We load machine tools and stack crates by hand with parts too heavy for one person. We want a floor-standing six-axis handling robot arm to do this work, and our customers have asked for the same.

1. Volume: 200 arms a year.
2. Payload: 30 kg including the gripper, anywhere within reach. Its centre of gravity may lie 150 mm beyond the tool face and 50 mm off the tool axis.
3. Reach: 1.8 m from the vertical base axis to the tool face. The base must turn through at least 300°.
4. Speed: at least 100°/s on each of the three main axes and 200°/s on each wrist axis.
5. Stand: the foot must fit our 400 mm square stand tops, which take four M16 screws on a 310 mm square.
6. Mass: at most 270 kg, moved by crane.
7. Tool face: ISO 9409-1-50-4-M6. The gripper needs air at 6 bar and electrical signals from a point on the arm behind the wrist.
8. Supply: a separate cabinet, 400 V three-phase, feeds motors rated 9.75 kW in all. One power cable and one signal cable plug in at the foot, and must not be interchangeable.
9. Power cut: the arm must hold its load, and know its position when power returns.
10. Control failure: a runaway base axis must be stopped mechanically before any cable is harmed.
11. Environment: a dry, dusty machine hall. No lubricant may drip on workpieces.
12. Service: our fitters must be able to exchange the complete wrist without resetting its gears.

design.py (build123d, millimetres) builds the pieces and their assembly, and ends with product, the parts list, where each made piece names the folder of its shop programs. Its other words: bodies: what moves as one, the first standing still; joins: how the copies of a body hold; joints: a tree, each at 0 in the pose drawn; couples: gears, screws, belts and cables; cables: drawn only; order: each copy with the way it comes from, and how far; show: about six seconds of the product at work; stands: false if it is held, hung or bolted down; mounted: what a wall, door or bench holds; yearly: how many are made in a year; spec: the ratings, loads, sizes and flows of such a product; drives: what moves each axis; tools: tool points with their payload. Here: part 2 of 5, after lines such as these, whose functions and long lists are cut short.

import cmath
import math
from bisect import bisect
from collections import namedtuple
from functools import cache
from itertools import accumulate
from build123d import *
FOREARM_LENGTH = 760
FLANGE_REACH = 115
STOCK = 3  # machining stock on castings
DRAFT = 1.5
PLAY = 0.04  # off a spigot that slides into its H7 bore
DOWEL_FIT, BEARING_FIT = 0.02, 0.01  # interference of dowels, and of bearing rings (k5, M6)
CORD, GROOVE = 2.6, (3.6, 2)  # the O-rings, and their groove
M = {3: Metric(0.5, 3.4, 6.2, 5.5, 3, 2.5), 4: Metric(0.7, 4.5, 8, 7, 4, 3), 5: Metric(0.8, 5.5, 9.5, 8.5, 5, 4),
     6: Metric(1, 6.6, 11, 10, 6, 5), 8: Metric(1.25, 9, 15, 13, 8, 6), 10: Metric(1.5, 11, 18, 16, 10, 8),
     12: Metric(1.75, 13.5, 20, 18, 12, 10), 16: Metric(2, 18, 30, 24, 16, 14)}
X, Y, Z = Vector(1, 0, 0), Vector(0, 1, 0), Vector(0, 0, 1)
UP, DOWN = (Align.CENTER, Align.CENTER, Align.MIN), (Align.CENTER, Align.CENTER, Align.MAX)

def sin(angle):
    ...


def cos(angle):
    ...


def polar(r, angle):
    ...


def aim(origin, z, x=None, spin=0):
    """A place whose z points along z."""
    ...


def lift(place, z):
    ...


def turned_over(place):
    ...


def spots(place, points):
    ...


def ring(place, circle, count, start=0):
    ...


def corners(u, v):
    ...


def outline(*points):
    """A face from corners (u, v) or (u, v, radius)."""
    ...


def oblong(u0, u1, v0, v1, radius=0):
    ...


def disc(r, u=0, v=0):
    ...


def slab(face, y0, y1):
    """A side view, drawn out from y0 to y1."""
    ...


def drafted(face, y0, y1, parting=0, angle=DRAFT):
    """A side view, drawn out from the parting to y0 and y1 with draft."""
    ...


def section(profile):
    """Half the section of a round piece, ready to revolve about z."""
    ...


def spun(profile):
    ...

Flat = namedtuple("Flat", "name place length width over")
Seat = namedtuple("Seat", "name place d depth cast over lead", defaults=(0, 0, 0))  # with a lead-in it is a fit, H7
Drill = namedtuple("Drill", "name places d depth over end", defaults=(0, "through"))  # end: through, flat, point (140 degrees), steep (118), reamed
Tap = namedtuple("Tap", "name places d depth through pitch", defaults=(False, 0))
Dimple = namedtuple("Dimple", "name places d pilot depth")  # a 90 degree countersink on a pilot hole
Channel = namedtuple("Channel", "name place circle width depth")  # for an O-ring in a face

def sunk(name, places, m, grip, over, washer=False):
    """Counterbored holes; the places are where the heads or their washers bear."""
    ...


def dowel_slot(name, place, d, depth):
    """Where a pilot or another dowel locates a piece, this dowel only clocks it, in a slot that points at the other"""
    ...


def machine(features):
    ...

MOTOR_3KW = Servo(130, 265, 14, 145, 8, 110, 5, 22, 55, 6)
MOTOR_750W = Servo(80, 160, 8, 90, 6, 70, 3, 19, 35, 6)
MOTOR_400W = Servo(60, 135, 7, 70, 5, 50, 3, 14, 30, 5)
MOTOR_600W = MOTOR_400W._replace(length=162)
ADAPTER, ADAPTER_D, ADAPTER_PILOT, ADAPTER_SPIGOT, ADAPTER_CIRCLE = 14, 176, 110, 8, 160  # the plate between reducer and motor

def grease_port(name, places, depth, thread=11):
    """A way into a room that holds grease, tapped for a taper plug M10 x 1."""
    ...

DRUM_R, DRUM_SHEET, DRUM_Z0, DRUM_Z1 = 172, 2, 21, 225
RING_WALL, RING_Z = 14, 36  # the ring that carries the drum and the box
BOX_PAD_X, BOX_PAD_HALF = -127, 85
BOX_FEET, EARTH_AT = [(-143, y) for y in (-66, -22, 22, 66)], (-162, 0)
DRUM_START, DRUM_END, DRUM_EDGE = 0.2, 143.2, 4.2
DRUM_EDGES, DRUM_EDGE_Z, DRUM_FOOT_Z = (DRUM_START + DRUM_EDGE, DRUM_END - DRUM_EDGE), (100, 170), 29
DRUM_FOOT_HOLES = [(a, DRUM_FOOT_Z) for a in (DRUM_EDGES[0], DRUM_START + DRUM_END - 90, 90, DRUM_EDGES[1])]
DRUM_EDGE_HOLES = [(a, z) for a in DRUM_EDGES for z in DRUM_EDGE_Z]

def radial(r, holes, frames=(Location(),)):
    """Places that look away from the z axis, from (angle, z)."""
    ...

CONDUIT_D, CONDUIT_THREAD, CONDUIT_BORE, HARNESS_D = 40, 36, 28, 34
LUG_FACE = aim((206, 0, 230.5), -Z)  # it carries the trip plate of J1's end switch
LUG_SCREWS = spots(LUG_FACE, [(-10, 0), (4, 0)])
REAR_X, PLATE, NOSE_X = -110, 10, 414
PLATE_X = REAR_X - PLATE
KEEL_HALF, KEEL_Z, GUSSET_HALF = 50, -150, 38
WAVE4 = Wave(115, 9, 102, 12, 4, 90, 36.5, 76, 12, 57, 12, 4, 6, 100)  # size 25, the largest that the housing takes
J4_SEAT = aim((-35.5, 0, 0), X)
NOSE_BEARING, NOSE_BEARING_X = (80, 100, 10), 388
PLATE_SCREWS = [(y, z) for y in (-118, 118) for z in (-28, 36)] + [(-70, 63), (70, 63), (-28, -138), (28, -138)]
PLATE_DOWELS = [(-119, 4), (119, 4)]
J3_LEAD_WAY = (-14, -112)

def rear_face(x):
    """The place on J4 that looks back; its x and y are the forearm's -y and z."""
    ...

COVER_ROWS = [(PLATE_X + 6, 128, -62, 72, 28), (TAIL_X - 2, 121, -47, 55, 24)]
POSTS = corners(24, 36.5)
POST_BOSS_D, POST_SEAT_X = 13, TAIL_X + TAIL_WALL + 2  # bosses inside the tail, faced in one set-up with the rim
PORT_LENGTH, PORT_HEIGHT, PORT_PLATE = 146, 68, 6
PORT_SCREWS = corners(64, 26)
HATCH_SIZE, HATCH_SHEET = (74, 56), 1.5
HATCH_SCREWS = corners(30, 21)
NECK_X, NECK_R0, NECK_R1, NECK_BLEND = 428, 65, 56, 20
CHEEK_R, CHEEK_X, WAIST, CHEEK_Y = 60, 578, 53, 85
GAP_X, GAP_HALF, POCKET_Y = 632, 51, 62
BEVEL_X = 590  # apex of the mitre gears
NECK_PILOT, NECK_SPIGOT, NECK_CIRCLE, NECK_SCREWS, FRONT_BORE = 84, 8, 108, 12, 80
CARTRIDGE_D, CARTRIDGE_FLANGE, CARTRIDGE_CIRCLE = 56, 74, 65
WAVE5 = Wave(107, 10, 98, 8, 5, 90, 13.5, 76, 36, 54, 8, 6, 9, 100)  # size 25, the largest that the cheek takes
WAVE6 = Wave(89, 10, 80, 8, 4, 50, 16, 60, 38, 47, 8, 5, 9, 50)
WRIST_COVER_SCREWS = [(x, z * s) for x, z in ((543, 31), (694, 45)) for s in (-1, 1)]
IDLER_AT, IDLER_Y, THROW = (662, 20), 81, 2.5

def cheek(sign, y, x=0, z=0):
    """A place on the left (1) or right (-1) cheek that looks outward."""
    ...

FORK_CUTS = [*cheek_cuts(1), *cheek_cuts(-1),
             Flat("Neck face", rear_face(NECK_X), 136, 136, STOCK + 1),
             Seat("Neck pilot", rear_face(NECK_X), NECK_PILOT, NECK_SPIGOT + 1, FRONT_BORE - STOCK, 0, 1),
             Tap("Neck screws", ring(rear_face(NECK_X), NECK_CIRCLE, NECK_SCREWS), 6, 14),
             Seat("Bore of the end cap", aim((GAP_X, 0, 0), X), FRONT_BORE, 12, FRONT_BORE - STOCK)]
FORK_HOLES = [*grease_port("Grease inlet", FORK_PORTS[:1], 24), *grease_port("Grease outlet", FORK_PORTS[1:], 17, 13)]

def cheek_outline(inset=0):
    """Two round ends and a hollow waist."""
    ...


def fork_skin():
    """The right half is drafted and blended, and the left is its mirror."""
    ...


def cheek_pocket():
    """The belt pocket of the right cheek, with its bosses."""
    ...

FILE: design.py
@cache
def fork_room():
    r = (FRONT_BORE - STOCK) / 2
    with BuildPart() as room:
        extrude(oblong(GAP_X, FOREARM_LENGTH + 80, -GAP_HALF, GAP_HALF, 8), 70, both=True)
        bore = [(0, NECK_X - 8), (r, NECK_X - 8), (r, NECK_X + 22), (51, NECK_X + 30), (47, 520), (r, 535), (r, GAP_X + 5), (0, GAP_X + 5)]
        add(aim((0, 0, 0), X, Z) * spun(bore))
        for x, d in ((FOREARM_LENGTH, WAVE5.pilot), (BEVEL_X, CARTRIDGE_D)):
            add(slab(disc(d / 2 - STOCK, x), -POCKET_Y - STOCK, POCKET_Y + STOCK))
        add([cheek_pocket(), cheek_pocket().rotate(Axis.X, 180)])
    return room.part


@cache
def make_fork():
    with BuildPart() as fork:
        add(fork_skin())
        add(fork_room(), mode=Mode.SUBTRACT)
        machine(FORK_CUTS + FORK_HOLES)
    return fork.part


# ---------------------------------------------------------------- wrist cover: its rim lies on z = 0
# The gasket is soft NBR, 40 Shore A, so that the cover's nose, which has no screw, squeezes it too. The screws are drawn down to a feeler gauge
GASKET, GASKET_SQUEEZED, GASKET_WIDTH, GASKET_INSET = 2, 1.55, 4.5, 0.2
WRIST_COVER_HEIGHT, WRIST_COVER_SLOPE, WRIST_COVER_GRIP = 26, 22, 12
WRIST_COVER_HEADS = spots(Pos(0, 0, WRIST_COVER_GRIP), WRIST_COVER_SCREWS)
WRIST_COVER_CUTS = [Flat("Rim", aim(((CHEEK_X + FOREARM_LENGTH) / 2, 0, 0), -Z), 320, 128, 2),
                    *sunk("Cover screw", WRIST_COVER_HEADS, 4, WRIST_COVER_GRIP, WRIST_COVER_HEIGHT - WRIST_COVER_GRIP)]


def wrist_dome(wall):
    inset = wall - 2 * math.tan(math.radians(WRIST_COVER_SLOPE))
    dome = Solid.extrude_taper(Pos(0, 0, -2) * cheek_outline(inset), (0, 0, WRIST_COVER_HEIGHT + 2 - 0.85 * wall), WRIST_COVER_SLOPE)
    return dome.fillet(14 - wall, dome.faces().sort_by(Axis.Z)[-1].edges())


@cache
def wrist_cover_room():
    with BuildPart() as room:
        add(wrist_dome(5.5))
        with Locations([(x, y, -3) for x, y in WRIST_COVER_SCREWS]):
            Cylinder(7.5, WRIST_COVER_HEIGHT + 3, align=UP, mode=Mode.SUBTRACT)
    return room.part


@cache
def make_wrist_cover():
    with BuildPart() as cover:
        add(wrist_dome(0))
        add(wrist_cover_room(), mode=Mode.SUBTRACT)
        machine(WRIST_COVER_CUTS)
    return cover.part


# ---------------------------------------------------------------- wrist body: J5 is y, J6 is x
BODY_R, BODY_HALF, SNOUT_R, SNOUT_X = 52, 48, 45, 57
TRUNNION_PILOT, TRUNNION_CIRCLE, TRUNNION_SCREWS = 68, 78, 6
J5_OUTPUT_Y, BODY_FLOOR_Y = POCKET_Y - WAVE5.out_z, 18
J6_SEAT = aim((SNOUT_X, 0, 0), X)
# The gear room's three openings are shut by O-rings: on the trunnion, round the screws in the J5 output face, and under the flange of the J6 unit
J5_RING_BORE, J5_RING_CORD, J5_RING_GROOVE = 67, 3.5, (5, 2.7)
J5_OUTPUT_FACE = cheek(1, J5_OUTPUT_Y)
J5_OUTPUT_SCREWS = ring(cheek(-1, -BODY_FLOOR_Y - 3.5), WAVE5.out_circle, WAVE5.out_screws, 22.5)
WRIST_BODY_CUTS = [Flat("Right face", cheek(-1, BODY_HALF), 108, 108, 2),
                   Seat("Gear room", cheek(-1, BODY_HALF), TRUNNION_PILOT - 1, BODY_HALF + BODY_FLOOR_Y, TRUNNION_PILOT - 6),
                   Seat("Trunnion pilot", cheek(-1, BODY_HALF), TRUNNION_PILOT, 10, TRUNNION_PILOT - 1, 0, 1),
                   Tap("Trunnion screws", ring(cheek(-1, BODY_HALF), TRUNNION_CIRCLE, TRUNNION_SCREWS, 30), 4, 9),
                   Flat("Left face", cheek(1, BODY_HALF), 108, 108, 2),
                   Seat("Room of the J5 unit", cheek(1, BODY_HALF), WAVE5.pilot - 2, BODY_HALF - J5_OUTPUT_Y - 1.5, WAVE5.pilot - 8),
                   Seat("J5 output pilot", cheek(1, J5_OUTPUT_Y + 1.5), WAVE5.out_d, 1.5, 0, 0, 0.3),
                   Channel("Groove of the J5 output ring", J5_OUTPUT_FACE, J5_RING_BORE + 2 * J5_RING_CORD - J5_RING_GROOVE[0], *J5_RING_GROOVE),
                   *sunk("J5 output screw", J5_OUTPUT_SCREWS, 6, J5_OUTPUT_Y - BODY_FLOOR_Y - 3.5, 3.5),
                   Flat("Snout", J6_SEAT, 96, 96, STOCK),
                   Seat("Way of the J6 mitre gear", J6_SEAT, 35, 30),
                   Seat("Step for the J6 case ring", J6_SEAT, WAVE6.pilot + 2 * GROOVE[0], GROOVE[1], 35),
                   Seat("J6 pilot", lift(J6_SEAT, -GROOVE[1]), WAVE6.pilot, WAVE6.back + 0.5 - GROOVE[1], 35, 0, 0.5),
                   Tap("J6 case screws", ring(J6_SEAT, WAVE6.circle, WAVE6.screws, 22.5), WAVE6.m, 8)]
WRIST_PORTS = [Rot(0, s * 120, 0) * aim((BODY_R - 0.5, -18, 0), X) for s in (1, -1)]
WRIST_BODY_HOLES = grease_port("Grease", WRIST_PORTS, 20)


@cache
def wrist_body_skin():
    with BuildPart() as body:
        add(drafted(disc(BODY_R), -BODY_HALF - 2, BODY_HALF + 2))
        snout = aim((0, 0, 0), X, Z) * spun([(0, 0), (SNOUT_R, 0), (SNOUT_R, SNOUT_X + 5), (0, SNOUT_X + 5)])
        add(snout & drafted(oblong(-10, SNOUT_X + STOCK, -60, 60), -60, 60, angle=1))
    return body.part


@cache
def wrist_body_room():
    right, left = TRUNNION_PILOT / 2 - STOCK, WAVE5.pilot / 2 - 1 - STOCK
    with BuildPart() as room:
        revolve(outline((0, -BODY_HALF - 4), (right, -BODY_HALF - 4), (right, BODY_FLOOR_Y - 2, 3), (15, BODY_FLOOR_Y - 2),
                        (15, J5_OUTPUT_Y + 3.5), (left, J5_OUTPUT_Y + 3.5, 3), (left, BODY_HALF + 4), (0, BODY_HALF + 4)), Axis.Y)
    return room.part


@cache
def make_wrist_body():
    with BuildPart() as body:
        add(wrist_body_skin())
        add(wrist_body_room(), mode=Mode.SUBTRACT)
        machine(WRIST_BODY_CUTS + WRIST_BODY_HOLES)
    return body.part


# ---------------------------------------------------------------- drum and connector box
BOX_SHEET, BOX_BEND, BOX_HALF, BOX_TOP, BOX_REAR, BOX_FLANGE, BOX_LIP = 4, 4, 105, 211, -314, 18, 15
BOX_FOLD, FLANGE_GAP = BOX_SHEET + BOX_BEND, 4
BOX_FRONT, BAND_GAP = -141.5, 0.3
BOX_SEAM_SCREWS = [(-155, z) for z in (75, 115, 155, 195)]
# Bent strips lie behind the drum's edges, and each touches it at both ends of a chord
STRIP_Z, STRIP_CHORD, BRACKET_LEG = (62, 208), 25, 24
STRIP_R = math.sqrt(DRUM_R ** 2 - (STRIP_CHORD / 2) ** 2)
BRACKET_ANGLE, STRAP_ANGLE = DRUM_EDGES[1] - 90, 2 * DRUM_EDGES[0]
BRACKET_CORNER = Vector((STRIP_R - (BOX_HALF - BOX_SHEET) * sin(DRUM_EDGES[1])) / cos(DRUM_EDGES[1]), BOX_HALF - BOX_SHEET)
BRACKET_SETBACK, STRAP_SETBACK = BOX_BEND * math.tan(math.radians(BRACKET_ANGLE / 2)), BOX_FOLD * math.tan(math.radians(STRAP_ANGLE / 2))
BRACKET_WING = (BRACKET_CORNER - polar(STRIP_R, DRUM_EDGES[1])).length + STRIP_CHORD / 2 - BRACKET_SETBACK
STRAP_WING = STRIP_R * math.tan(math.radians(DRUM_EDGES[0])) + STRIP_CHORD / 2 - STRAP_SETBACK
# Where each bend begins: x runs toward it, and y to its inside.
BRACKET_BEND = Pos(BRACKET_CORNER.X - BRACKET_SETBACK, BOX_HALF - 2 * BOX_SHEET, STRIP_Z[0])
STRAP_BEND = Rot(0, 0, -DRUM_EDGES[0]) * Pos(STRIP_R, STRAP_WING - STRIP_CHORD / 2, STRIP_Z[0]) * Rot(0, 0, 90)
# A plastic liner fills each half of the drum from strap to bracket, and the screws end 0.5 inside these strips: the harness's loops meet a smooth bore
LINER, LINER_Z, LINER_GAP = 4, (44, STRIP_Z[1]), 0.3
LINER_INSET = math.degrees(math.atan(STRIP_CHORD / 2 / (STRIP_R - BOX_SHEET))) + LINER_GAP
LINER_WALL = (DRUM_R - LINER, LINER, DRUM_EDGES[0] + LINER_INSET, DRUM_EDGES[1] - LINER_INSET, *LINER_Z)
DRUM_WALL = (DRUM_R, DRUM_SHEET, DRUM_START, DRUM_END, DRUM_Z0, DRUM_Z1)
BAND_WALL = (DRUM_R, DRUM_SHEET, DRUM_END + BAND_GAP, 360 - DRUM_END - BAND_GAP, BOX_TOP, DRUM_Z1)
BRACKETS = [Location(), Pos(0, 0, sum(STRIP_Z)) * Rot(180, 0, 0)]
PANEL_SLOPE, PANEL_LENGTH = 22.5, 170
PANEL = aim((-265, 0, BOX_TOP), Vector(-cos(PANEL_SLOPE), 0, sin(PANEL_SLOPE)), Vector(-sin(PANEL_SLOPE), 0, -cos(PANEL_SLOPE)))  # x runs down the slope
PANEL_FACE = lift(PANEL, BOX_SHEET)
PANEL_SCREWS = [(s, y) for s in (16, 86, 156) for y in (-88, 88)]
MAIN_SOCKETS, MAIN_SOCKET_D, MAIN_SOCKET_HOLES = [(96, -36), (96, 36)], 40, corners(20, 20)
USER_SOCKET_D, USER_SOCKET_HOLES, AIR_THREAD = 20, corners(11.5, 11.5), 14
PANEL_USER, PANEL_AIR = (146, 0), (32, 0)
BOARD_SIZE, BOARD_SHEET, BOARD_HOLES = (84, 100), 1.6, corners(37, 45)
BOARD_PLUG, CELL_HOLDERS, HOLDER_PEGS = (28, -30), [(-22, 31), (-22, 12)], [(2.75, 6), (49.23, -6)]
BOARD_FOOT = aim((-250, 0, RING_Z + BOX_SHEET), Z)
BOX_FOOT_SIZE = (50, 2 * BOX_PAD_HALF, 20)
BOX_FOOT_X, BOX_FOOT_Z = BOX_PAD_X - BOX_FOOT_SIZE[0], RING_Z + BOX_FOOT_SIZE[2]
FRAME_SHEET, FRAME_TOP, FRAME_WINDOW = 12, 185, (110, 54, 20)
FRAME = aim((BOX_FOOT_X - FRAME_SHEET, 0, 0), X)
# The J1 stop is a block of soft steel, of which only the head stands out of the lid. Its foot is keyed into the notches of two bars that are welded to the frame;
# a screw only keeps it there. The turret's lug meets it at 171 degrees, 60 above the upper bar, and bends it at 21 kN, rising to 36 kN.
# So it takes up 1500 J a radian. The stretched arm with 30 kg at full speed, 630 J with the rotor, bends it by 24 degrees and stands at 178 degrees.
# Bars, frame and the four M12 of the foot bear 36 kN without yielding. Block and collar are then renewed
STOP_SIZE, STOP_BARS_Z, STOP_SCREW_Z = (30, 25, 120), (120, 157), 144.5
STOP = Pos(FRAME.position.X - STOP_SIZE[0] / 2, 0, STOP_BARS_Z[0])
STOP_BARS = [Pos(FRAME.position.X, 0, z) for z in STOP_BARS_Z]
STOP_BAR_SIZE, STOP_PLAY = (46, 140), 0.5
STOP_SCREW = aim((-STOP_SIZE[0] / 2, 0, STOP_SCREW_Z - STOP_BARS_Z[0]), -X)
STOP_SLOT, COLLAR_SIZE = (STOP_SIZE[0] + 2, 80), (46, 94, 0.8)  # the lid's slot lets the block bend by 32 degrees; a thin collar, bonded on, shuts it
COLLAR = Pos(STOP.position.X, 0, BOX_TOP + BOX_SHEET)
# J1's end switch is an inductive sensor in the lid. From 156 degrees either way it sees the trip plate under the turret's lug, and its current falls, as it does when a wire breaks.
# That is 15 degrees before the lug meets the stop block, or 0.13 s at full speed
TRIP_SHEET, TRIP_R, TRIP_ANGLE, TRIP_TAB = 4, (233, 253), 24, (188, 11)
SWITCH_D, SWITCH_LENGTH, SWITCH_GAP = 12, 45, 2
END_SWITCH = Pos(-sum(TRIP_R) / 2, 0, BOX_TOP + BOX_SHEET)
SWITCH_FACE = LUG_FACE.position.Z - TRIP_SHEET - SWITCH_GAP - BOX_TOP - BOX_SHEET
SWITCH_BACK = SWITCH_LENGTH - SWITCH_FACE
LID_TAPS = [Tap("End switch", [END_SWITCH], SWITCH_D, BOX_SHEET, True, 1)]
EARTH = aim((*EARTH_AT, BOX_FOOT_Z), Z, spin=160)  # one screw earths box and base
NAME_PLATE, NAME_PLATE_SIZE = aim((-220, BOX_HALF, 155), Y), (100, 56, 0.8)


def seam_screws(y):
    return [cheek(s, y, x, z) for s in (-1, 1) for x, z in BOX_SEAM_SCREWS]


SIDE_TAPS = {s: [Tap("Panel screws", [p for p in spots(PANEL, PANEL_SCREWS) if p.position.Y * s > 0], 4, BOX_SHEET, True)] for s in (1, -1)}
FLOOR_TAPS = [Tap("Standoffs", spots(BOARD_FOOT, BOARD_HOLES), 3, BOX_SHEET, True)]
BRACKET_TAPS = [Tap("Seam screws", [p for p in seam_screws(BOX_HALF - BOX_SHEET) if p.position.Y > 0], 4, BOX_SHEET, True),
                Tap("Drum screws", radial(STRIP_R, [(DRUM_EDGES[1], z) for z in DRUM_EDGE_Z]), 5, BOX_SHEET, True)]
STRAP_TAPS = [Tap("Drum screws", radial(STRIP_R, [(s * DRUM_EDGES[0], z) for s in (1, -1) for z in DRUM_EDGE_Z]), 5, BOX_SHEET, True)]
FRAME_TAPS = [Tap("Stop block screw", [aim((0, STOP_SCREW_Z, 0), -Z)], 8, FRAME_SHEET, True)]
BOX_FOOT_HOLES = [Drill("Feet", spots(Pos(0, 0, BOX_FOOT_Z), BOX_FEET), M[12].clear, BOX_FOOT_SIZE[2]), Drill("Earth", [EARTH], M[5].clear, BOX_FOOT_SIZE[2])]
PANEL_TOP = Pos(0, 0, BOX_SHEET)
PANEL_TAPS = [Tap("Socket screws", [p for at in spots(PANEL_TOP, MAIN_SOCKETS) for p in spots(at, MAIN_SOCKET_HOLES)], 4, BOX_SHEET, True),
              Tap("User socket screws", spots(PANEL_TOP * Pos(*PANEL_USER), USER_SOCKET_HOLES), 3, BOX_SHEET, True),
              Tap("Air fitting", spots(PANEL_TOP, [PANEL_AIR]), AIR_THREAD, BOX_SHEET, True, 1)]


def fold(sheet, radius, angle, leg):
    """Section of a bend and its leg: it leaves the origin along x and turns toward y, where its inner face lies."""
    def at(r, a, run=0):
        return r * sin(a) + run * cos(a), sheet + radius - r * cos(a) + run * sin(a)
    big = radius + sheet
    with BuildSketch() as bend:
        with BuildLine():
            ThreePointArc(at(big, 0), at(big, angle / 2), at(big, angle))
            Polyline(at(big, angle), at(big, angle, leg), at(radius, angle, leg), at(radius, angle))
            ThreePointArc(at(radius, angle), at(radius, angle / 2), at(radius, 0))
            Line(at(radius, 0), at(big, 0))
        make_face()
    return bend.face()


def drum_shell(r, sheet, start, end, z0, z1):
    with BuildPart() as shell:
        revolve(Plane.XZ.rotated((0, 0, start)) * oblong(r, r + sheet, z0, z1), revolution_arc=end - start)
    return shell.part


@cache
def make_drum():
    with BuildPart() as drum:
        add(drum_shell(*DRUM_WALL))
        machine([Drill("Screw holes", radial(DRUM_R + DRUM_SHEET, DRUM_FOOT_HOLES + DRUM_EDGE_HOLES), M[5].clear, DRUM_SHEET)])
    return drum.part


@cache
def make_drum_band():
    """It carries the drum's wall on over the lid, up to 3 under the turret."""
    return drum_shell(*BAND_WALL)


@cache
def make_drum_liner():
    return drum_shell(*LINER_WALL)


def bent_strip(place, leg, angle, wing, taps):
    with BuildPart() as strip:
        with BuildSketch(Plane(place)):
            add([oblong(-leg, 0, 0, BOX_SHEET), fold(BOX_SHEET, BOX_BEND, angle, wing)])
        extrude(amount=STRIP_Z[1] - STRIP_Z[0])
        machine(taps)
    return strip.part


@cache
def make_drum_bracket():
    return bent_strip(BRACKET_BEND, BRACKET_LEG, BRACKET_ANGLE, BRACKET_WING, BRACKET_TAPS)


@cache
def make_drum_strap():
    return bent_strip(STRAP_BEND, STRAP_WING, STRAP_ANGLE, STRAP_WING, STRAP_TAPS)


def box_side():
    """The flat of one side, (x, z)."""
    top, foot = [(lift(PANEL, -BOX_FOLD) * Pos(s, 0)).position for s in (-BOX_FOLD * math.tan(math.radians(PANEL_SLOPE)), PANEL_LENGTH + 6.5)]
    return [(BOX_FRONT, RING_Z), (BOX_FRONT, BOX_TOP), (top.X, BOX_TOP), (foot.X, foot.Z), (BOX_REAR - 2.5, RING_Z)]


def floor_outline(rear):
    """It has a notch for the foot."""
    half = BOX_HALF - BOX_SHEET
    return (oblong(rear, BOX_FRONT, -half, half) - oblong(BOX_FOOT_X, 0, -BOX_PAD_HALF - 0.5, BOX_PAD_HALF + 0.5)).face()


@cache
def make_box_floor():
    half = BOX_HALF - BOX_SHEET
    with BuildPart() as floor:
        extrude(Pos(0, 0, RING_Z) * floor_outline(BOX_REAR), BOX_SHEET)
        extrude(Plane((BOX_REAR, -half, RING_Z), x_dir=-X, z_dir=Y) * fold(BOX_SHEET, BOX_BEND, 45, BOX_LIP), 2 * half, dir=Y)
        machine(FLOOR_TAPS)
    return floor.part


@cache
def make_box_foot():
    with BuildPart() as foot:
        with Locations(((BOX_FOOT_X + BOX_PAD_X) / 2, 0, RING_Z)):
            Box(*BOX_FOOT_SIZE, align=UP)
        machine(BOX_FOOT_HOLES)
    return foot.part


@cache
def make_stop_frame():
    """The harness passes through its window."""
    half, (width, height, radius) = BOX_HALF - BOX_SHEET, FRAME_WINDOW
    with BuildPart() as frame:
        with BuildSketch():
            add(oblong(-half, half, RING_Z + BOX_SHEET, FRAME_TOP, 3))
            add(oblong(-width / 2, width / 2, BOX_FOOT_Z, BOX_FOOT_Z + height, radius), mode=Mode.SUBTRACT)
        extrude(amount=FRAME_SHEET)
        machine(FRAME_TAPS)
    return frame.part


@cache
def make_left_box_side():
    with BuildPart() as wall:
        add(slab(outline(*box_side()), BOX_HALF - BOX_SHEET, BOX_HALF))
        start = (lift(PANEL, -BOX_FOLD) * Pos(FLANGE_GAP, 0)).position + Y * BOX_HALF
        down, out = Plane(PANEL).x_dir, Plane(PANEL).z_dir
        extrude(Plane(start, x_dir=out, z_dir=out.cross(-Y)) * fold(BOX_SHEET, BOX_BEND, 90, BOX_FLANGE), PANEL_LENGTH - 2 * FLANGE_GAP, dir=down)
        machine([Drill("Seam", seam_screws(BOX_HALF), M[4].clear, BOX_SHEET), *SIDE_TAPS[1]])
    return wall.part


@cache
def make_right_box_side():
    with BuildPart() as wall:
        add(make_left_box_side().mirror(Plane.XZ))
    return wall.part


@cache
def make_box_lid():
    with BuildPart() as lid:
        with BuildSketch(Plane.XY.offset(BOX_TOP)):
            add(oblong(PANEL.position.X + 1.5, BOX_FRONT, -BOX_HALF, BOX_HALF))
            Circle(DRUM_R + DRUM_SHEET, mode=Mode.SUBTRACT)
            with Locations((STOP.position.X, 0)):
                RectangleRounded(*STOP_SLOT, 3, mode=Mode.SUBTRACT)
        extrude(amount=BOX_SHEET)
        machine(LID_TAPS)
    return lid.part


@cache
def make_stop_bar():
    (depth, width), notch = STOP_BAR_SIZE, (STOP_SIZE[1] + STOP_PLAY) / 2
    half = [(0, width / 2), (-15, width / 2, 5), (-depth, notch + 20, 10)]
    with BuildPart() as bar:
        with BuildSketch():
            add(outline(*half, *[(x, -y, *r) for x, y, *r in reversed(half)]))
            add(oblong(-STOP_SIZE[0] - 2, 2, -notch, notch, 1.5), mode=Mode.SUBTRACT)
        extrude(amount=FRAME_SHEET)
    return bar.part


@cache
def make_stop_collar():
    with BuildPart() as collar:
        with BuildSketch():
            RectangleRounded(*COLLAR_SIZE[:2], 4)
            RectangleRounded(STOP_SIZE[0] + 2 * STOP_PLAY, STOP_SIZE[1] + 2 * STOP_PLAY, STOP_PLAY, mode=Mode.SUBTRACT)
        extrude(amount=COLLAR_SIZE[2])
    return collar.part


@cache
def make_trip_plate():
    """Its arc passes outside the stop block."""
    (inner, outer), (start, half) = TRIP_R, TRIP_TAB
    with BuildPart() as plate:
        with BuildSketch(Plane.XY.offset(LUG_FACE.position.Z - TRIP_SHEET)) as flat:
            Circle(outer)
            Circle(inner, mode=Mode.SUBTRACT)
            add(outline((0, 0), polar(2 * outer, -TRIP_ANGLE), polar(2 * outer, TRIP_ANGLE)), mode=Mode.INTERSECT)
            add(oblong(start, inner + 5, -half, half))
            fillet([v for v in flat.vertices() if abs(v.Y) > 1], 4)
        extrude(amount=TRIP_SHEET)
        machine([Drill("Screw holes", [lift(p, TRIP_SHEET) for p in LUG_SCREWS], M[6].clear, TRIP_SHEET)])
    return plate.part


@cache
def make_connector_panel():
    with BuildPart() as panel:
        with BuildSketch():
            add(oblong(-3, PANEL_LENGTH + 4, -BOX_HALF, BOX_HALF, 3))
            for points, d in ((PANEL_SCREWS, M[4].clear), (MAIN_SOCKETS, MAIN_SOCKET_D + 0.5), ([PANEL_USER], USER_SOCKET_D + 0.5)):
                with Locations(points):
                    Circle(d / 2, mode=Mode.SUBTRACT)
        extrude(amount=BOX_SHEET)
        machine(PANEL_TAPS)
    return panel.part


@cache
def make_name_plate():
    with BuildPart() as plate:
        with BuildSketch():
            RectangleRounded(*NAME_PLATE_SIZE[:2], 3)
        extrude(amount=NAME_PLATE_SIZE[2])
    return plate.part


# Two zero marks face each other across each joint. They are stuck on when the robot is calibrated, and line up at the joint's zero.
MARK, MARK_SHEET, TICK, TICK_LENGTH, TICK_DEPTH = 10, 0.8, 0.15, 9, 0.3


@cache
def make_zero_mark():
    with BuildPart() as mark:
        Box(MARK, MARK, MARK_SHEET, align=UP)
        with Locations((0, 0, MARK_SHEET)):
            Box(TICK_LENGTH, TICK, TICK_DEPTH, align=DOWN, mode=Mode.SUBTRACT)
    return mark.part


STOP_CUTS = [Drill("Screw hole", [STOP_SCREW], M[8].clear, STOP_SIZE[0])]


@cache
def make_stop_block():
    with BuildPart() as block:
        Box(*STOP_SIZE, align=UP)
        machine(STOP_CUTS)
    return block.part


@cache
def make_battery_board():
    with BuildPart() as board:
        with BuildSketch():
            Rectangle(*BOARD_SIZE)
            with Locations(BOARD_HOLES):
                Circle(1.6, mode=Mode.SUBTRACT)
            with Locations(CELL_HOLDERS), Locations(HOLDER_PEGS):
                Circle(1.32, mode=Mode.SUBTRACT)
        extrude(amount=BOARD_SHEET)
    return board.part


# ---------------------------------------------------------------- motor plate and fittings of the rear cover
MOTOR_PITCH, LANTERN, LANTERN_BORE, POST_D = 75, 46, 34, 10
# The posts are 0.1 short of their faced seats, so that the rim closes first. Each then pulls 0.9 kN, and the plate's middle gives 0.08, within the coupling's 0.2.
POST_LENGTH = PLATE_X - POST_SEAT_X - 0.1
B6701, B6801, B6805, B6001, B6202, B6808 = (12, 18, 4), (12, 21, 5), (25, 37, 7), (12, 28, 8), (15, 35, 11), (40, 52, 7)
PLATE_BACK = rear_face(PLATE_X)
J4_MOTOR, J5_MOTOR = aim((PLATE_X, MOTOR_PITCH, 0), X, Z), aim((PLATE_X, -MOTOR_PITCH, 0), X, Z)
J6_MOTOR = aim((PLATE_X - LANTERN, 0, 0), X, Z)
# The J4 and J5 motors go in 4 nearer the middle, so that their belts are slack, and a window over each belt lets a hook guide it and a gauge feel it.
# Their pilots have room and their screws are one size down: drawn outward with a spring balance, they shift 0.75 either way
MOTOR_SLACK, WINDOW_Y, WINDOW_TOP = 4, (34, 100), 53
BELT_MOTORS = (("J4", J4_MOTOR, MOTOR_750W), ("J5", J5_MOTOR, MOTOR_600W))
MOTOR_PLATE_CUTS = [*[Tap(f"{name} motor screws", ring(turned_over(at), m.circle, 4, 45), m.m - 1, PLATE, True) for name, at, m in BELT_MOTORS],
                    Seat("Bearing seat", PLATE_BACK, B6805[1] + PLAY, PLATE + 0.5, 0, 0, 0.5),  # the bearing floats in it
                    Tap("J6 motor screws", ring(PLATE_BACK, MOTOR_400W.circle, 4, 45), MOTOR_400W.m, PLATE, True),
                    Seat("Way of the J3 leads", PLATE_BACK * Pos(*J3_LEAD_WAY), HARNESS_D, PLATE + 0.5),
                    Drill("Post screws", spots(PLATE_BACK, POSTS), M[5].clear, PLATE),
                    *sunk("Plate screw", spots(lift(PLATE_BACK, -6.5), PLATE_SCREWS), 6, PLATE - 6.5, 6.5),
                    Drill("Dowel hole", spots(PLATE_BACK, PLATE_DOWELS[:1]), 6, PLATE + 1.5, 0, "reamed"),
                    dowel_slot("Dowel slot", PLATE_BACK * Pos(*PLATE_DOWELS[1]), 6, PLATE + 0.5)]

def motor_plate_outline():
    _, half, bottom, top, r = COVER_ROWS[0]
    drop = half * math.tan(math.radians(DRAFT))
    right = [(KEEL_HALF, KEEL_Z + 1, 14), (KEEL_HALF, bottom + drop / 3, 7), (half, bottom + drop, r), (half, top - drop, r)]
    with BuildSketch() as plan:
        add(outline(*right, (0, top), *[(-u, v, r) for u, v, r in reversed(right)]))
        for _, at, m in BELT_MOTORS:
            s = -math.copysign(1, at.position.Y)
            with Locations((s * (MOTOR_PITCH - MOTOR_SLACK / 2), 0)):
                SlotCenterToCenter(MOTOR_SLACK, m.pilot + 2, mode=Mode.SUBTRACT)
                Rectangle(m.pilot / 2, WINDOW_TOP - 1, align=(Align.CENTER, Align.MIN), mode=Mode.SUBTRACT)
            add(oblong(*sorted(s * y for y in WINDOW_Y), m.circle / 2 * sin(45) + 7, WINDOW_TOP, 4), mode=Mode.SUBTRACT)
    return plan.face()


@cache
def make_motor_plate():
    with BuildPart() as plate:
        extrude(Plane(PLATE_BACK) * motor_plate_outline(), PLATE, dir=X)
        machine(MOTOR_PLATE_CUTS)
    return plate.part


LANTERN_CUTS = [Seat("Room of the coupling", aim((0, 0, 0), -Z), LANTERN_BORE, LANTERN + 0.5),
                Seat("Motor pilot", aim((0, 0, 0), -Z), MOTOR_400W.pilot, MOTOR_400W.pilot_length + 1, LANTERN_BORE, 0, 0.5),
                Drill("Screw holes", ring(aim((0, 0, 0), -Z), MOTOR_400W.circle, 4, 45), M[5].clear, LANTERN),
                Seat("Bearing pilot", Pos(0, 0, LANTERN), B6805[1] + PLAY, 3, LANTERN_BORE, 0, 0.3),
                Drill("Way to the clamp screw", [aim((MOTOR_400W.frame / 2, 0, 20), X)], 12, 16)]


@cache
def make_motor_lantern():
    with BuildPart() as lantern:
        Box(MOTOR_400W.frame, MOTOR_400W.frame, LANTERN, align=UP)
        machine(LANTERN_CUTS)
    return lantern.part


PORT_TOP = Pos(0, 0, PORT_PLATE)
PORT_CONDUIT, PORT_AIR, PORT_USER = (33, 3), (-18, 11), (-44, -3)
PORT_CUTS = [Drill("Way of the conduit", spots(PORT_TOP, [PORT_CONDUIT]), HARNESS_D, PORT_PLATE),
             Tap("Conduit fitting", spots(PORT_TOP, [PORT_CONDUIT]), CONDUIT_THREAD, PORT_PLATE, True, 2),
             Tap("Air fitting", spots(PORT_TOP, [PORT_AIR]), AIR_THREAD, PORT_PLATE, True, 1),
             Drill("User socket", spots(PORT_TOP, [PORT_USER]), USER_SOCKET_D + 0.5, PORT_PLATE),
             Tap("User socket screws", spots(PORT_TOP * Pos(*PORT_USER), USER_SOCKET_HOLES), 3, PORT_PLATE, True),
             Drill("Screw holes", spots(PORT_TOP, PORT_SCREWS), M[5].clear, PORT_PLATE)]


@cache
def make_port_plate():
    with BuildPart() as plate:
        with BuildSketch():
            RectangleRounded(PORT_LENGTH, PORT_HEIGHT, 8)
        extrude(amount=PORT_PLATE)
        machine(PORT_CUTS)
    return plate.part


@cache
def make_hatch():
    with BuildPart() as hatch:
        with BuildSketch():
            RectangleRounded(*HATCH_SIZE, 4)
            with Locations(HATCH_SCREWS):
                Circle(M[4].clear / 2, mode=Mode.SUBTRACT)
        extrude(amount=HATCH_SHEET)
    return hatch.part


@cache
def make_wrist_gasket():
    with BuildPart() as gasket:
        with BuildSketch():
            add(cheek_outline(GASKET_INSET))
            add(cheek_outline(GASKET_INSET + GASKET_WIDTH), mode=Mode.SUBTRACT)
            with Locations(WRIST_COVER_SCREWS):
                Circle(9)
            add(cheek_outline(GASKET_INSET), mode=Mode.INTERSECT)
            with Locations(WRIST_COVER_SCREWS):
                Circle(M[4].clear / 2, mode=Mode.SUBTRACT)
        extrude(amount=GASKET)
    return gasket.part


# ---------------------------------------------------------------- turned pieces of the forearm and wrist
# A profile goes round (r, z, chamfer). The shafts of the mitre gears count z from the gears' apex.
def sliding(d):
    """Radius of a spigot that slides into its bore."""
    return (d - PLAY) / 2


def tight(d, way=1):
    """Radius of a seat that grips a bearing's bore (1) or its outside (-1)."""
    return (d + way * BEARING_FIT) / 2


QUILL_SEAL, CROSS_SEAL, SHAFT_SEAL = (25, 35, 7), (12, 22, 7), (13, 19, 3)
# These lip seals run at motor speed: each has a track to DIN 3760, hardened by induction and then plunge-ground
TRACK_HRC, TRACK_SKIN, TRACK_MARGIN = 55, 1, 3


def track(seal, z):
    """From where to where a shaft is hard under a seal whose air side lies at z."""
    return z - seal[2] - TRACK_MARGIN, z + TRACK_MARGIN


def ring_groove(r, z):
    return [(r, z - GROOVE[0] / 2), (r - GROOVE[1], z - GROOVE[0] / 2), (r - GROOVE[1], z + GROOVE[0] / 2), (r, z + GROOVE[0] / 2)]


TUBE_X0, TUBE_X1, TUBE_D, TUBE_BORE, TUBE_PILOT, TUBE_FLANGE = J4_SEAT.position.X + WAVE4.out_z, NOSE_X + 1, (48, 51), 36, 68, 11
TUBE_END, TUBE_HEAD_X, QUILL_X, QUILL_D = NECK_X, NOSE_BEARING_X - 8, 510, 46
# The wrist goes on and comes off as a unit, meshed and filled: its black flange slides onto the torque tube's spigot, and twelve set screws in its rim are driven from outside.
# Their cones meet dimples that lie 0.5 behind them, and at 8 N m wedge the flange onto the tube's shoulder with 45 kN.
# The joint would gape at 770 N m, against 220 at rest and 540 in the hardest move; friction bears the J4 peak, and the cones back it.
WEDGES, WEDGE_M, WEDGE_LENGTH, WEDGE_CONE, WEDGE_OFFSET, WEDGE_X = 12, 8, 30, 3, 0.5, (TUBE_X1 + NECK_X) / 2
WEDGE_HEAD_R = sliding(TUBE_PILOT) + WEDGE_OFFSET - WEDGE_CONE + WEDGE_LENGTH


def wedges(r, x=WEDGE_X):
    """They lie between the neck screws, and between the ways of the key."""
    return radial(r, [(360 * (k + 0.5) / WEDGES, x) for k in range(WEDGES)])


TUBE_RIM = TUBE_X0 - 0.8  # the reducer's output stands 1 proud of its case
TORQUE_TUBE = [((WAVE4.out_d + PLAY) / 2, TUBE_RIM, 0.2), (41, TUBE_RIM, 0.5), (41, TUBE_X0 + TUBE_FLANGE), (TUBE_D[0] / 2, TUBE_X0 + TUBE_FLANGE),
               (TUBE_D[0] / 2, TUBE_X0 + 36), (TUBE_D[1] / 2, TUBE_X0 + 46),  # room for the screws' heads
               (TUBE_D[1] / 2, TUBE_HEAD_X), (42, TUBE_HEAD_X), (42, NOSE_BEARING_X), (tight(NOSE_BEARING[0]), NOSE_BEARING_X), (tight(NOSE_BEARING[0]), TUBE_X1, 1),
               (sliding(TUBE_PILOT), TUBE_X1), (sliding(TUBE_PILOT), TUBE_END, 1), (TUBE_BORE / 2, TUBE_END, 1), (TUBE_BORE / 2, TUBE_X0), ((WAVE4.out_d + PLAY) / 2, TUBE_X0)]
# A long 3 mm key reaches each of the reducer's screws through a hole in the tube's head.
TORQUE_TUBE_CUTS = [Drill("Reducer screws", ring(aim((0, 0, TUBE_X0), -Z), WAVE4.out_circle, WAVE4.out_screws), M[4].clear, TUBE_FLANGE),
                    Drill("Ways of the key", ring(Pos(0, 0, TUBE_END), WAVE4.out_circle, WAVE4.out_screws), 5.5, TUBE_END - TUBE_HEAD_X),
                    Dimple("Seats of the tube screws", wedges(sliding(TUBE_PILOT), WEDGE_X - WEDGE_OFFSET), WEDGE_M, 2.5, 4)]
FLANGE_X0, FLANGE_X1, QUILL_SEAL_X = TUBE_END + 1, NECK_X + NECK_SPIGOT, QUILL_X - B6805[2] - QUILL_SEAL[2] - 1
B6805_SEAT, NECK_RING_X = tight(B6805[1], -1), NECK_X + NECK_SPIGOT / 2
J4_FLANGE = [(B6805_SEAT, FLANGE_X0, 0.3), (TUBE_PILOT / 2, FLANGE_X0), (TUBE_PILOT / 2, TUBE_X1, 0.5), (NECK_R0, TUBE_X1, 0.5), (NECK_R0, NECK_X, 0.5),
             (sliding(NECK_PILOT), NECK_X), *ring_groove(sliding(NECK_PILOT), NECK_RING_X), (sliding(NECK_PILOT), FLANGE_X1, 0.5), (QUILL_D / 2, FLANGE_X1), (QUILL_D / 2, QUILL_X, 0.5),
             (B6805_SEAT, QUILL_X, 0.3), (B6805_SEAT, QUILL_X - B6805[2]), (QUILL_SEAL[1] / 2, QUILL_X - B6805[2], 0.3), (QUILL_SEAL[1] / 2, QUILL_SEAL_X), (16.5, QUILL_SEAL_X),
             (16.5, FLANGE_X0 + B6805[2]), (B6805_SEAT, FLANGE_X0 + B6805[2])]
NECK_GRIP = 4.5
NECK_HEADS = ring(aim((0, 0, NECK_X - NECK_GRIP), -Z), NECK_CIRCLE, NECK_SCREWS)
J4_FLANGE_CUTS = sunk("Neck screw", NECK_HEADS, 6, NECK_GRIP, NECK_X - NECK_GRIP - TUBE_X1)
J4_FLANGE_TAPS = [Tap("Tube screws", wedges(NECK_R0), WEDGE_M, NECK_R0 - TUBE_PILOT / 2, True)]

Mitre = namedtuple("Mitre", "module teeth face hub back key_z")
MITRE5, MITRE6 = Mitre(2, 25, 8, 38, 44, 37), Mitre(1.5, 20, 6, 24, 28, 22.5)
TUBE_MITRE = MITRE5._replace(back=52, key_z=44)
SHAFT_D, INNER_BEARING, OUTER_BEARING, PULLEY_Y, SHAFT_END, PULLEY_KEY = 12, 46, 68, 80.5, 104, 98
BEARING_END = OUTER_BEARING + B6001[2]
KEY, KEY_LENGTH, KEY_DEPTH = 4, 10, 2.5
J5_TUBE_D, J5_TUBE_BORE, J5_TUBE_RELIEF, SHIM = 25, 17, 24.6, 1
J5_TUBE_Z0, J5_TUBE_Z1, J6_SHAFT_Z1 = MITRE6.back + SHIM, BEVEL_X - PLATE_X + 2, BEVEL_X - PLATE_X + 15
J5_BELT_X, J4_BELT_X, WRIST_BELT_Y = -102, -86, 87.5
J5_PULLEY_Z = BEVEL_X - J5_BELT_X
# Circlips DIN 471 locate the J5 tube on the two bearings in the J4 flange, over shims that are picked for the mesh and for no end play; two more hold its pulley.
CIRCLIP, CIRCLIP_GROOVE, CIRCLIP_SLOT = 1.2, 23.9, 1.3
SHIMS_Z = (BEVEL_X - QUILL_X - SHIM, BEVEL_X - FLANGE_X0)
CIRCLIPS_Z = (SHIMS_Z[0] - CIRCLIP, SHIMS_Z[1] + SHIM, J5_PULLEY_Z - 7 - CIRCLIP, J5_PULLEY_Z + 5.5)
GROOVES_Z = [z - (CIRCLIP_SLOT - CIRCLIP) * (k % 2) for k, z in enumerate(CIRCLIPS_Z)]
RELIEF_Z = (CIRCLIPS_Z[1] + 8, CIRCLIPS_Z[2] - 8)
SLIP_R, SEAT_R, RELIEF_R, SOCKET_R = sliding(J5_TUBE_D), tight(J5_TUBE_D), J5_TUBE_RELIEF / 2, (B6801[1] + PLAY) / 2


def circlip_groove(k, before=SLIP_R, after=SLIP_R):
    z0, z1 = GROOVES_Z[k], GROOVES_Z[k] + CIRCLIP_SLOT
    return [(before, z0), (CIRCLIP_GROOVE / 2, z0), (CIRCLIP_GROOVE / 2, z1), (after, z1)]


SHAFT_SEAL_Z = J5_TUBE_Z0 + B6801[2] + 0.5 + SHAFT_SEAL[2]  # a lip seal behind the front bearing keeps the fork's grease out of the tube
J5_TUBE_INSIDE = [(SOCKET_R, J5_TUBE_Z1, 0.3), (SOCKET_R, J5_TUBE_Z1 - B6801[2]), (J5_TUBE_BORE / 2, J5_TUBE_Z1 - B6801[2], 1),
                  (J5_TUBE_BORE / 2, SHAFT_SEAL_Z), (SHAFT_SEAL[1] / 2, SHAFT_SEAL_Z), (SHAFT_SEAL[1] / 2, J5_TUBE_Z0 + B6801[2], 0.3),
                  (SOCKET_R, J5_TUBE_Z0 + B6801[2]), (SOCKET_R, J5_TUBE_Z0, 0.3)]
J5_TUBE = [(SLIP_R, J5_TUBE_Z0, 0.5), *circlip_groove(0, after=SEAT_R), *circlip_groove(1, before=SEAT_R),
           (SLIP_R, RELIEF_Z[0]), (RELIEF_R, RELIEF_Z[0]), (RELIEF_R, RELIEF_Z[1]), (SLIP_R, RELIEF_Z[1]),
           *circlip_groove(2), *circlip_groove(3), (SLIP_R, J5_TUBE_Z1, 0.5), *J5_TUBE_INSIDE]
J5_TUBE_KEYS = (TUBE_MITRE.key_z, J5_PULLEY_Z - 0.8)
CROSS_SEAL_Z = OUTER_BEARING - 3
J5_TUBE_TRACK, J6_SHAFT_TRACK, CROSS_TRACK = track(QUILL_SEAL, BEVEL_X - QUILL_SEAL_X), track(SHAFT_SEAL, SHAFT_SEAL_Z), track(CROSS_SEAL, CROSS_SEAL_Z)
# The J6 shaft runs on two sealed ball bearings in the tube's ends, of which the front one takes its gear's thrust, and on a third between them, which floats in a reamed H7 way.
# Shaft and tube together would whirl only at 8100 rpm; the tube runs at 5200 at most, and the shaft at 2970.
J6_SHAFT_D, J6_SHOULDERS = SHAFT_SEAL[0], (J5_TUBE_Z0 + B6801[2], 502)
J5_TUBE_CUTS = [Drill("Way of the middle bearing", [Pos(0, 0, J5_TUBE_Z1)], B6701[1], J5_TUBE_Z1 - J6_SHOULDERS[1] + 2, 0, "reamed")]
J6_SHAFT = [(0, 12), (sliding(SHAFT_D), 12, 0.5), (sliding(SHAFT_D), MITRE6.back), (tight(SHAFT_D), J5_TUBE_Z0), (tight(SHAFT_D), J6_SHOULDERS[0]),
            *[(sliding(J6_SHAFT_D), z) for z in J6_SHOULDERS], (tight(SHAFT_D), J6_SHOULDERS[1]), (tight(SHAFT_D), J6_SHOULDERS[1] + B6701[2] + 1),
            (sliding(SHAFT_D), J6_SHOULDERS[1] + B6701[2] + 2), (sliding(SHAFT_D), J6_SHAFT_Z1, 0.5), (0, J6_SHAFT_Z1)]
J6_SHAFT_KEYS = (MITRE6.key_z, J6_SHAFT_Z1 - 6.5)
GEAR_SPACER = [(J5_TUBE_D / 2 + 0.05, TUBE_MITRE.back), (14.3, TUBE_MITRE.back), (14.3, CIRCLIPS_Z[0]), (J5_TUBE_D / 2 + 0.05, CIRCLIPS_Z[0])]


def cross_shaft(gear):
    r, slip, start = tight(SHAFT_D), sliding(SHAFT_D), gear.key_z - 10.5
    return [(0, start), (slip, start, 0.5), (slip, gear.back), (8, gear.back), (8, INNER_BEARING), (r, INNER_BEARING), (r, BEARING_END + 2),
            (slip, BEARING_END + 3), (slip, SHAFT_END, 0.5), (0, SHAFT_END)]


def bearing_pair(z0):
    """Two bearing seats, and the seat of a lip seal between them."""
    r, seal = tight(B6001[1], -1), CROSS_SEAL[1] / 2
    return [(r, BEARING_END, 0.3), (r, OUTER_BEARING), (seal, OUTER_BEARING, 0.5), (seal, INNER_BEARING + B6001[2]), (r, INNER_BEARING + B6001[2]), (r, z0, 0.3)]


CARTRIDGE_Y, TRUNNION_Y, SUPPORT_Y = POCKET_Y + 7, BODY_HALF + 5.5, 58.5
CARTRIDGE_RING_Y, TRUNNION_RING_Y = POCKET_Y - 6, BODY_HALF - 4
CARTRIDGE = [(sliding(CARTRIDGE_D), INNER_BEARING, 0.5), *ring_groove(sliding(CARTRIDGE_D), CARTRIDGE_RING_Y), (sliding(CARTRIDGE_D), POCKET_Y), (CARTRIDGE_FLANGE / 2, POCKET_Y), (CARTRIDGE_FLANGE / 2, CARTRIDGE_Y, 0.5),
             (19, CARTRIDGE_Y), (19, BEARING_END, 0.5), *bearing_pair(INNER_BEARING)]
CARTRIDGE_CUTS = [Drill("Screw holes", ring(Pos(0, 0, CARTRIDGE_Y), CARTRIDGE_CIRCLE, 4, 45), M[4].clear, CARTRIDGE_Y - POCKET_Y)]
TRUNNION = [(sliding(TRUNNION_PILOT), BODY_HALF - 8, 0.5), *ring_groove(sliding(TRUNNION_PILOT), TRUNNION_RING_Y), (sliding(TRUNNION_PILOT), BODY_HALF),
            (44, BODY_HALF), (44, TRUNNION_Y, 0.5), (21.5, TRUNNION_Y), (21.5, SUPPORT_Y), (tight(B6808[0]), SUPPORT_Y), (tight(B6808[0]), BEARING_END, 1), *bearing_pair(BODY_HALF - 8)]
TRUNNION_CUTS = [Drill("Screw holes", ring(Pos(0, 0, TRUNNION_Y), TRUNNION_CIRCLE, TRUNNION_SCREWS, 30), M[4].clear, TRUNNION_Y - BODY_HALF)]
CAP_Y = POCKET_Y + WAVE5.flange
# The J5 reducer locates the wrist body, so the support bearing floats in its cap, 1 clear of the floor.
CAP_BORE, CAP_FLOOR = (B6808[1] + PLAY / 2) / 2, SUPPORT_Y + B6808[2] + 1
BEARING_CAP = [(CAP_BORE, SUPPORT_Y, 0.5), (sliding(WAVE5.pilot), SUPPORT_Y, 0.5), (sliding(WAVE5.pilot), POCKET_Y), (WAVE5.d / 2, POCKET_Y), (WAVE5.d / 2, CAP_Y, 0.5),
               (24, CAP_Y), (24, CAP_FLOOR), (CAP_BORE, CAP_FLOOR)]
BEARING_CAP_CUTS = [Drill("Screw holes", ring(Pos(0, 0, CAP_Y), WAVE5.circle, WAVE5.screws, 22.5), M[5].clear, WAVE5.flange)]
# The idler's bush: its thin side is only squeezed lengthwise, by its screw, and the bearing's ring backs it.
ECCENTRIC_SEAT, ECCENTRIC_LENGTH, ECCENTRIC_D, ECCENTRIC_FLATS = B6202[2] + 1, B6202[2] + 5, 20, 17
ECCENTRIC = [(0, 0), (tight(B6202[0]), 0, 0.5), (tight(B6202[0]), ECCENTRIC_SEAT), (ECCENTRIC_D / 2, ECCENTRIC_SEAT), (ECCENTRIC_D / 2, ECCENTRIC_LENGTH, 0.5), (0, ECCENTRIC_LENGTH)]
ECCENTRIC_CUTS = [*[Flat("Spanner flat", Pos(0, s * (ECCENTRIC_FLATS / 2 + 3), ECCENTRIC_SEAT + 1), ECCENTRIC_D + 2, 6, ECCENTRIC_LENGTH - ECCENTRIC_SEAT - 1) for s in (1, -1)],
                  Drill("Screw hole", [Pos(-THROW, 0, ECCENTRIC_LENGTH)], M[6].clear, ECCENTRIC_LENGTH)]
# The tool face is ISO 9409-1-50-4-M6
J6_OUTPUT_X, TOOL_D, TOOL_RECESS, TOOL_CIRCLE, TOOL_PILOT = SNOUT_X + WAVE6.out_z, 63, 31.5, 50, 20
TOOL_FLANGE = [(0, J6_OUTPUT_X - 3), (sliding(TOOL_PILOT), J6_OUTPUT_X - 3, 0.5), (sliding(TOOL_PILOT), J6_OUTPUT_X), (TOOL_D / 2, J6_OUTPUT_X, 0.5), (TOOL_D / 2, FLANGE_REACH, 1),
               (TOOL_RECESS / 2, FLANGE_REACH, 0.5), (TOOL_RECESS / 2, FLANGE_REACH - 6), (0, FLANGE_REACH - 6)]
TOOL_HEADS = ring(Pos(0, 0, FLANGE_REACH - 8), WAVE6.out_circle, WAVE6.out_screws, 22.5)
TOOL_FLANGE_CUTS = [*sunk("Flange screw", TOOL_HEADS, 5, FLANGE_REACH - 8 - J6_OUTPUT_X, 8),
                    Tap("Tool screws", ring(Pos(0, 0, FLANGE_REACH), TOOL_CIRCLE, 4, 45), 6, 10),
                    Drill("Tool dowel", ring(Pos(0, 0, FLANGE_REACH), TOOL_CIRCLE, 1), 6, 8, 0, "reamed")]
# z = 0 is the motor's seat
INPUT_SEAL, ADAPTER_END = (36, 50, 7), ADAPTER + ADAPTER_SPIGOT
ADAPTER_RING_Z = ADAPTER + 3.8
MOTOR_ADAPTER = [(MOTOR_3KW.pilot / 2, 0, 0.5), (ADAPTER_D / 2, 0, 1), (ADAPTER_D / 2, ADAPTER, 0.5), (sliding(ADAPTER_PILOT), ADAPTER),
                 *ring_groove(sliding(ADAPTER_PILOT), ADAPTER_RING_Z), (sliding(ADAPTER_PILOT), ADAPTER_END, 0.5), (INPUT_SEAL[1] / 2, ADAPTER_END, 0.5),
                 (INPUT_SEAL[1] / 2, ADAPTER_END - INPUT_SEAL[2]), (21, ADAPTER_END - INPUT_SEAL[2]), (21, MOTOR_3KW.pilot_length + 1), (MOTOR_3KW.pilot / 2, MOTOR_3KW.pilot_length + 1)]
ADAPTER_HEADS = ring(aim((0, 0, 0), -Z), ADAPTER_CIRCLE, 4)
MOTOR_ADAPTER_CUTS = [Drill("Screw holes", ADAPTER_HEADS, M[8].clear, ADAPTER),
                      Tap("Motor screws", ring(aim((0, 0, 0), -Z), MOTOR_3KW.circle, 4, 45), MOTOR_3KW.m, ADAPTER, True)]
POST = [(0, 0), (POST_D / 2, 0, 0.5), (POST_D / 2, POST_LENGTH, 0.5), (0, POST_LENGTH)]
POST_CUTS = [Tap("Screws", [aim((0, 0, 0), -Z), Pos(0, 0, POST_LENGTH)], 5, 14)]


def turned(profile, cuts=(), keys=()):
    """A round piece with its holes, and its keyways on the side of +x."""
    with BuildPart() as piece:
        revolve(section(profile))
        machine(cuts)
        for z in keys:
            with BuildSketch(Plane((seat_radius(profile, z) - KEY_DEPTH, 0, z), x_dir=Z, z_dir=X)):
                SlotOverall(KEY_LENGTH + 0.2, KEY)
            extrude(amount=KEY_DEPTH + 1, mode=Mode.SUBTRACT)
    return piece.part


def seat_radius(profile, z):
    return max(a[0] for a, b in zip(profile, profile[1:]) if min(a[1], b[1]) < z < max(a[1], b[1]))


def make_torque_tube():
    return turned(TORQUE_TUBE, TORQUE_TUBE_CUTS)


def make_j4_flange():
    return turned(J4_FLANGE, J4_FLANGE_CUTS + J4_FLANGE_TAPS)


def make_j5_tube():
    return turned(J5_TUBE, J5_TUBE_CUTS, J5_TUBE_KEYS)


def make_j6_shaft():
    return turned(J6_SHAFT, keys=J6_SHAFT_KEYS)


def make_idler_eccentric():
    return turned(ECCENTRIC, ECCENTRIC_CUTS)


def make_gear_spacer():
    return turned(GEAR_SPACER)


def make_j5_cross_shaft():
    return turned(cross_shaft(MITRE5), keys=(MITRE5.key_z, PULLEY_KEY))


def make_j6_cross_shaft():
    return turned(cross_shaft(MITRE6), keys=(MITRE6.key_z, PULLEY_KEY))


def make_bearing_cartridge():
    return turned(CARTRIDGE, CARTRIDGE_CUTS)


def make_trunnion():
    return turned(TRUNNION, TRUNNION_CUTS)


def make_bearing_cap():
    return turned(BEARING_CAP, BEARING_CAP_CUTS)


def make_tool_flange():
    return turned(TOOL_FLANGE, TOOL_FLANGE_CUTS)


def make_motor_adapter():
    return turned(MOTOR_ADAPTER, MOTOR_ADAPTER_CUTS)


def make_cover_post():
    return turned(POST, POST_CUTS)


# ---------------------------------------------------------------- pulleys for HTD 5M belts, 9 wide
# The two pulleys of a belt have their flanges on opposite sides. teeth_z runs from the open end to the flange.
BELT_PITCH, BELT_WIDTH, BELT_LAND, BELT_BACK = 5, 9, 0.57, 1.17
GROOVE_WIDTH, GROOVE_DEPTH, TIP_ROUND = 3.2, 2.2, 0.5  # the H5M groove of ISO 13050, with its rounded tips
Pulley = namedtuple("Pulley", "teeth teeth_z profile bore key screw_z hub")
WAVE4_INPUT, WAVE4_INPUT_Z, WAVE4_INPUT_CIRCLE, WAVE4_BORE = 42, -42.5, 35.5, 29


def pitch_radius(teeth):
    return teeth * BELT_PITCH / (2 * math.pi)


def tip_radius(teeth):
    return round(pitch_radius(teeth) - BELT_LAND, 2)


def pulley(teeth, teeth_z, bore, key, hub=0, hub_z=None, screw_z=None):
    """A toothed ring with one flange, and a hub that ends at hub_z."""
    (free, shut), tip = teeth_z, tip_radius(teeth)
    back = shut + math.copysign(1.5, shut - free)
    rim = [(tip, free, 0.8), (tip, shut), (tip + 1.5, shut), (tip + 1.5, back)]
    if hub and abs(hub_z - free) < abs(hub_z - back):
        rim = [(hub / 2, hub_z, 0.5), (hub / 2, free), *rim]
    elif hub:
        rim = [*rim, (hub / 2, back), (hub / 2, hub_z, 0.5)]
    profile = [(bore / 2, rim[0][1], 0.3), *rim, (bore / 2, rim[-1][1], 0.3)]
    return Pulley(teeth, teeth_z, profile if profile[0][1] < profile[-1][1] else profile[::-1], bore, key, screw_z, hub)


def between(middle, way):
    return middle - 5.5 * way, middle + 5.5 * way


WRIST_DRIVER = pulley(24, between(WRIST_BELT_Y, -1), SHAFT_D, KEY, 24, SHAFT_END, PULLEY_KEY)
WRIST_DRIVEN = pulley(30, (PULLEY_Y, WRIST_BELT_Y + 5.5), SHAFT_D, KEY, 24, SHAFT_END, PULLEY_KEY + 1)
J5_MOTOR_PULLEY = pulley(30, between(J5_BELT_X - PLATE_X, -1), MOTOR_600W.shaft, MOTOR_600W.key, 28, 32, 27.5)
J5_TUBE_PULLEY = pulley(30, between(J5_PULLEY_Z, -1), J5_TUBE_D, KEY)
J4_MOTOR_PULLEY = pulley(36, between(J4_BELT_X - PLATE_X, -1), MOTOR_750W.shaft, MOTOR_750W.key, 34, 11, 19)
J4_INPUT_PULLEY = pulley(36, between(J4_BELT_X - J4_SEAT.position.X, 1), J5_TUBE_D + 2, 0, 48, WAVE4_INPUT_Z + 3)
J4_INPUT_PULLEY.profile[-1:] = [(WAVE4_INPUT / 2, WAVE4_INPUT_Z + 3, 0.3), (WAVE4_INPUT / 2, WAVE4_INPUT_Z), (J5_TUBE_D / 2 + 1, WAVE4_INPUT_Z)]
J4_PULLEY_HEADS = ring(aim((0, 0, WAVE4_INPUT_Z - 6), -Z), WAVE4_INPUT_CIRCLE, 6)
J4_PULLEY_CUTS = sunk("Pulley screw", J4_PULLEY_HEADS, 3, 6, WAVE4_INPUT_Z - 6 - J4_INPUT_PULLEY.teeth_z[0])


def key_top(bore, key):
    """How far a key stands from its shaft's axis."""
    return bore / 2 + {4: 1.5, 5: 2, 6: 2.5}[key]


def set_screw_hole(bore, hub, z):
    return Tap("Set screw", [aim((hub / 2, 0, z), X)], 4, (hub - bore) / 2 - 1, True)


def pulley_cuts(p):
    return [set_screw_hole(p.bore, p.hub, p.screw_z)] if p.screw_z else [] if p.key else J4_PULLEY_CUTS


def keyway(bore, key):
    return oblong(0, key_top(bore, key) + 0.3, -key / 2, key / 2)


def toothed(p):
    (free, shut), tip = p.teeth_z, tip_radius(p.teeth)
    with BuildSketch() as teeth:
        Circle(tip)
        with PolarLocations(tip - GROOVE_DEPTH + GROOVE_WIDTH / 2, p.teeth):
            Circle(GROOVE_WIDTH / 2, mode=Mode.SUBTRACT)
        fillet(teeth.vertices(), TIP_ROUND)
    with BuildPart() as wheel:
        revolve(section(p.profile))
        with BuildSketch(Plane.XY.offset(free)):
            Circle(tip + 1)
            add(teeth.sketch, mode=Mode.SUBTRACT)
        extrude(amount=shut - free, mode=Mode.SUBTRACT)
        if p.key:
            extrude(Pos(0, 0, free) * keyway(p.bore, p.key), 40, both=True, mode=Mode.SUBTRACT)
        machine(pulley_cuts(p))
    return wheel.part


def make_wrist_driver_pulley():
    return toothed(WRIST_DRIVER)


def make_wrist_driven_pulley():
    return toothed(WRIST_DRIVEN)


def make_j5_motor_pulley():
    return toothed(J5_MOTOR_PULLEY)


def make_j5_tube_pulley():
    return toothed(J5_TUBE_PULLEY)


def make_j4_motor_pulley():
    return toothed(J4_MOTOR_PULLEY)


def make_j4_input_pulley():
    return toothed(J4_INPUT_PULLEY)


# ---------------------------------------------------------------- bought units
INPUT_HUB, INPUT_STEM, INPUT_LENGTH = INPUT_SEAL[0], 22, 85
GEAR_SCREW_Z, GEAR_SEAL = INPUT_LENGTH - 7, (6.7, 11, 1)
CENTRE_RING, GREASE_RING = 32.4, 19.7  # circles of the O-rings in the output's face: no screw hole lies inside them


def tapped_through(name, places, m, depth):
    return Tap(name, places, m, depth, True)
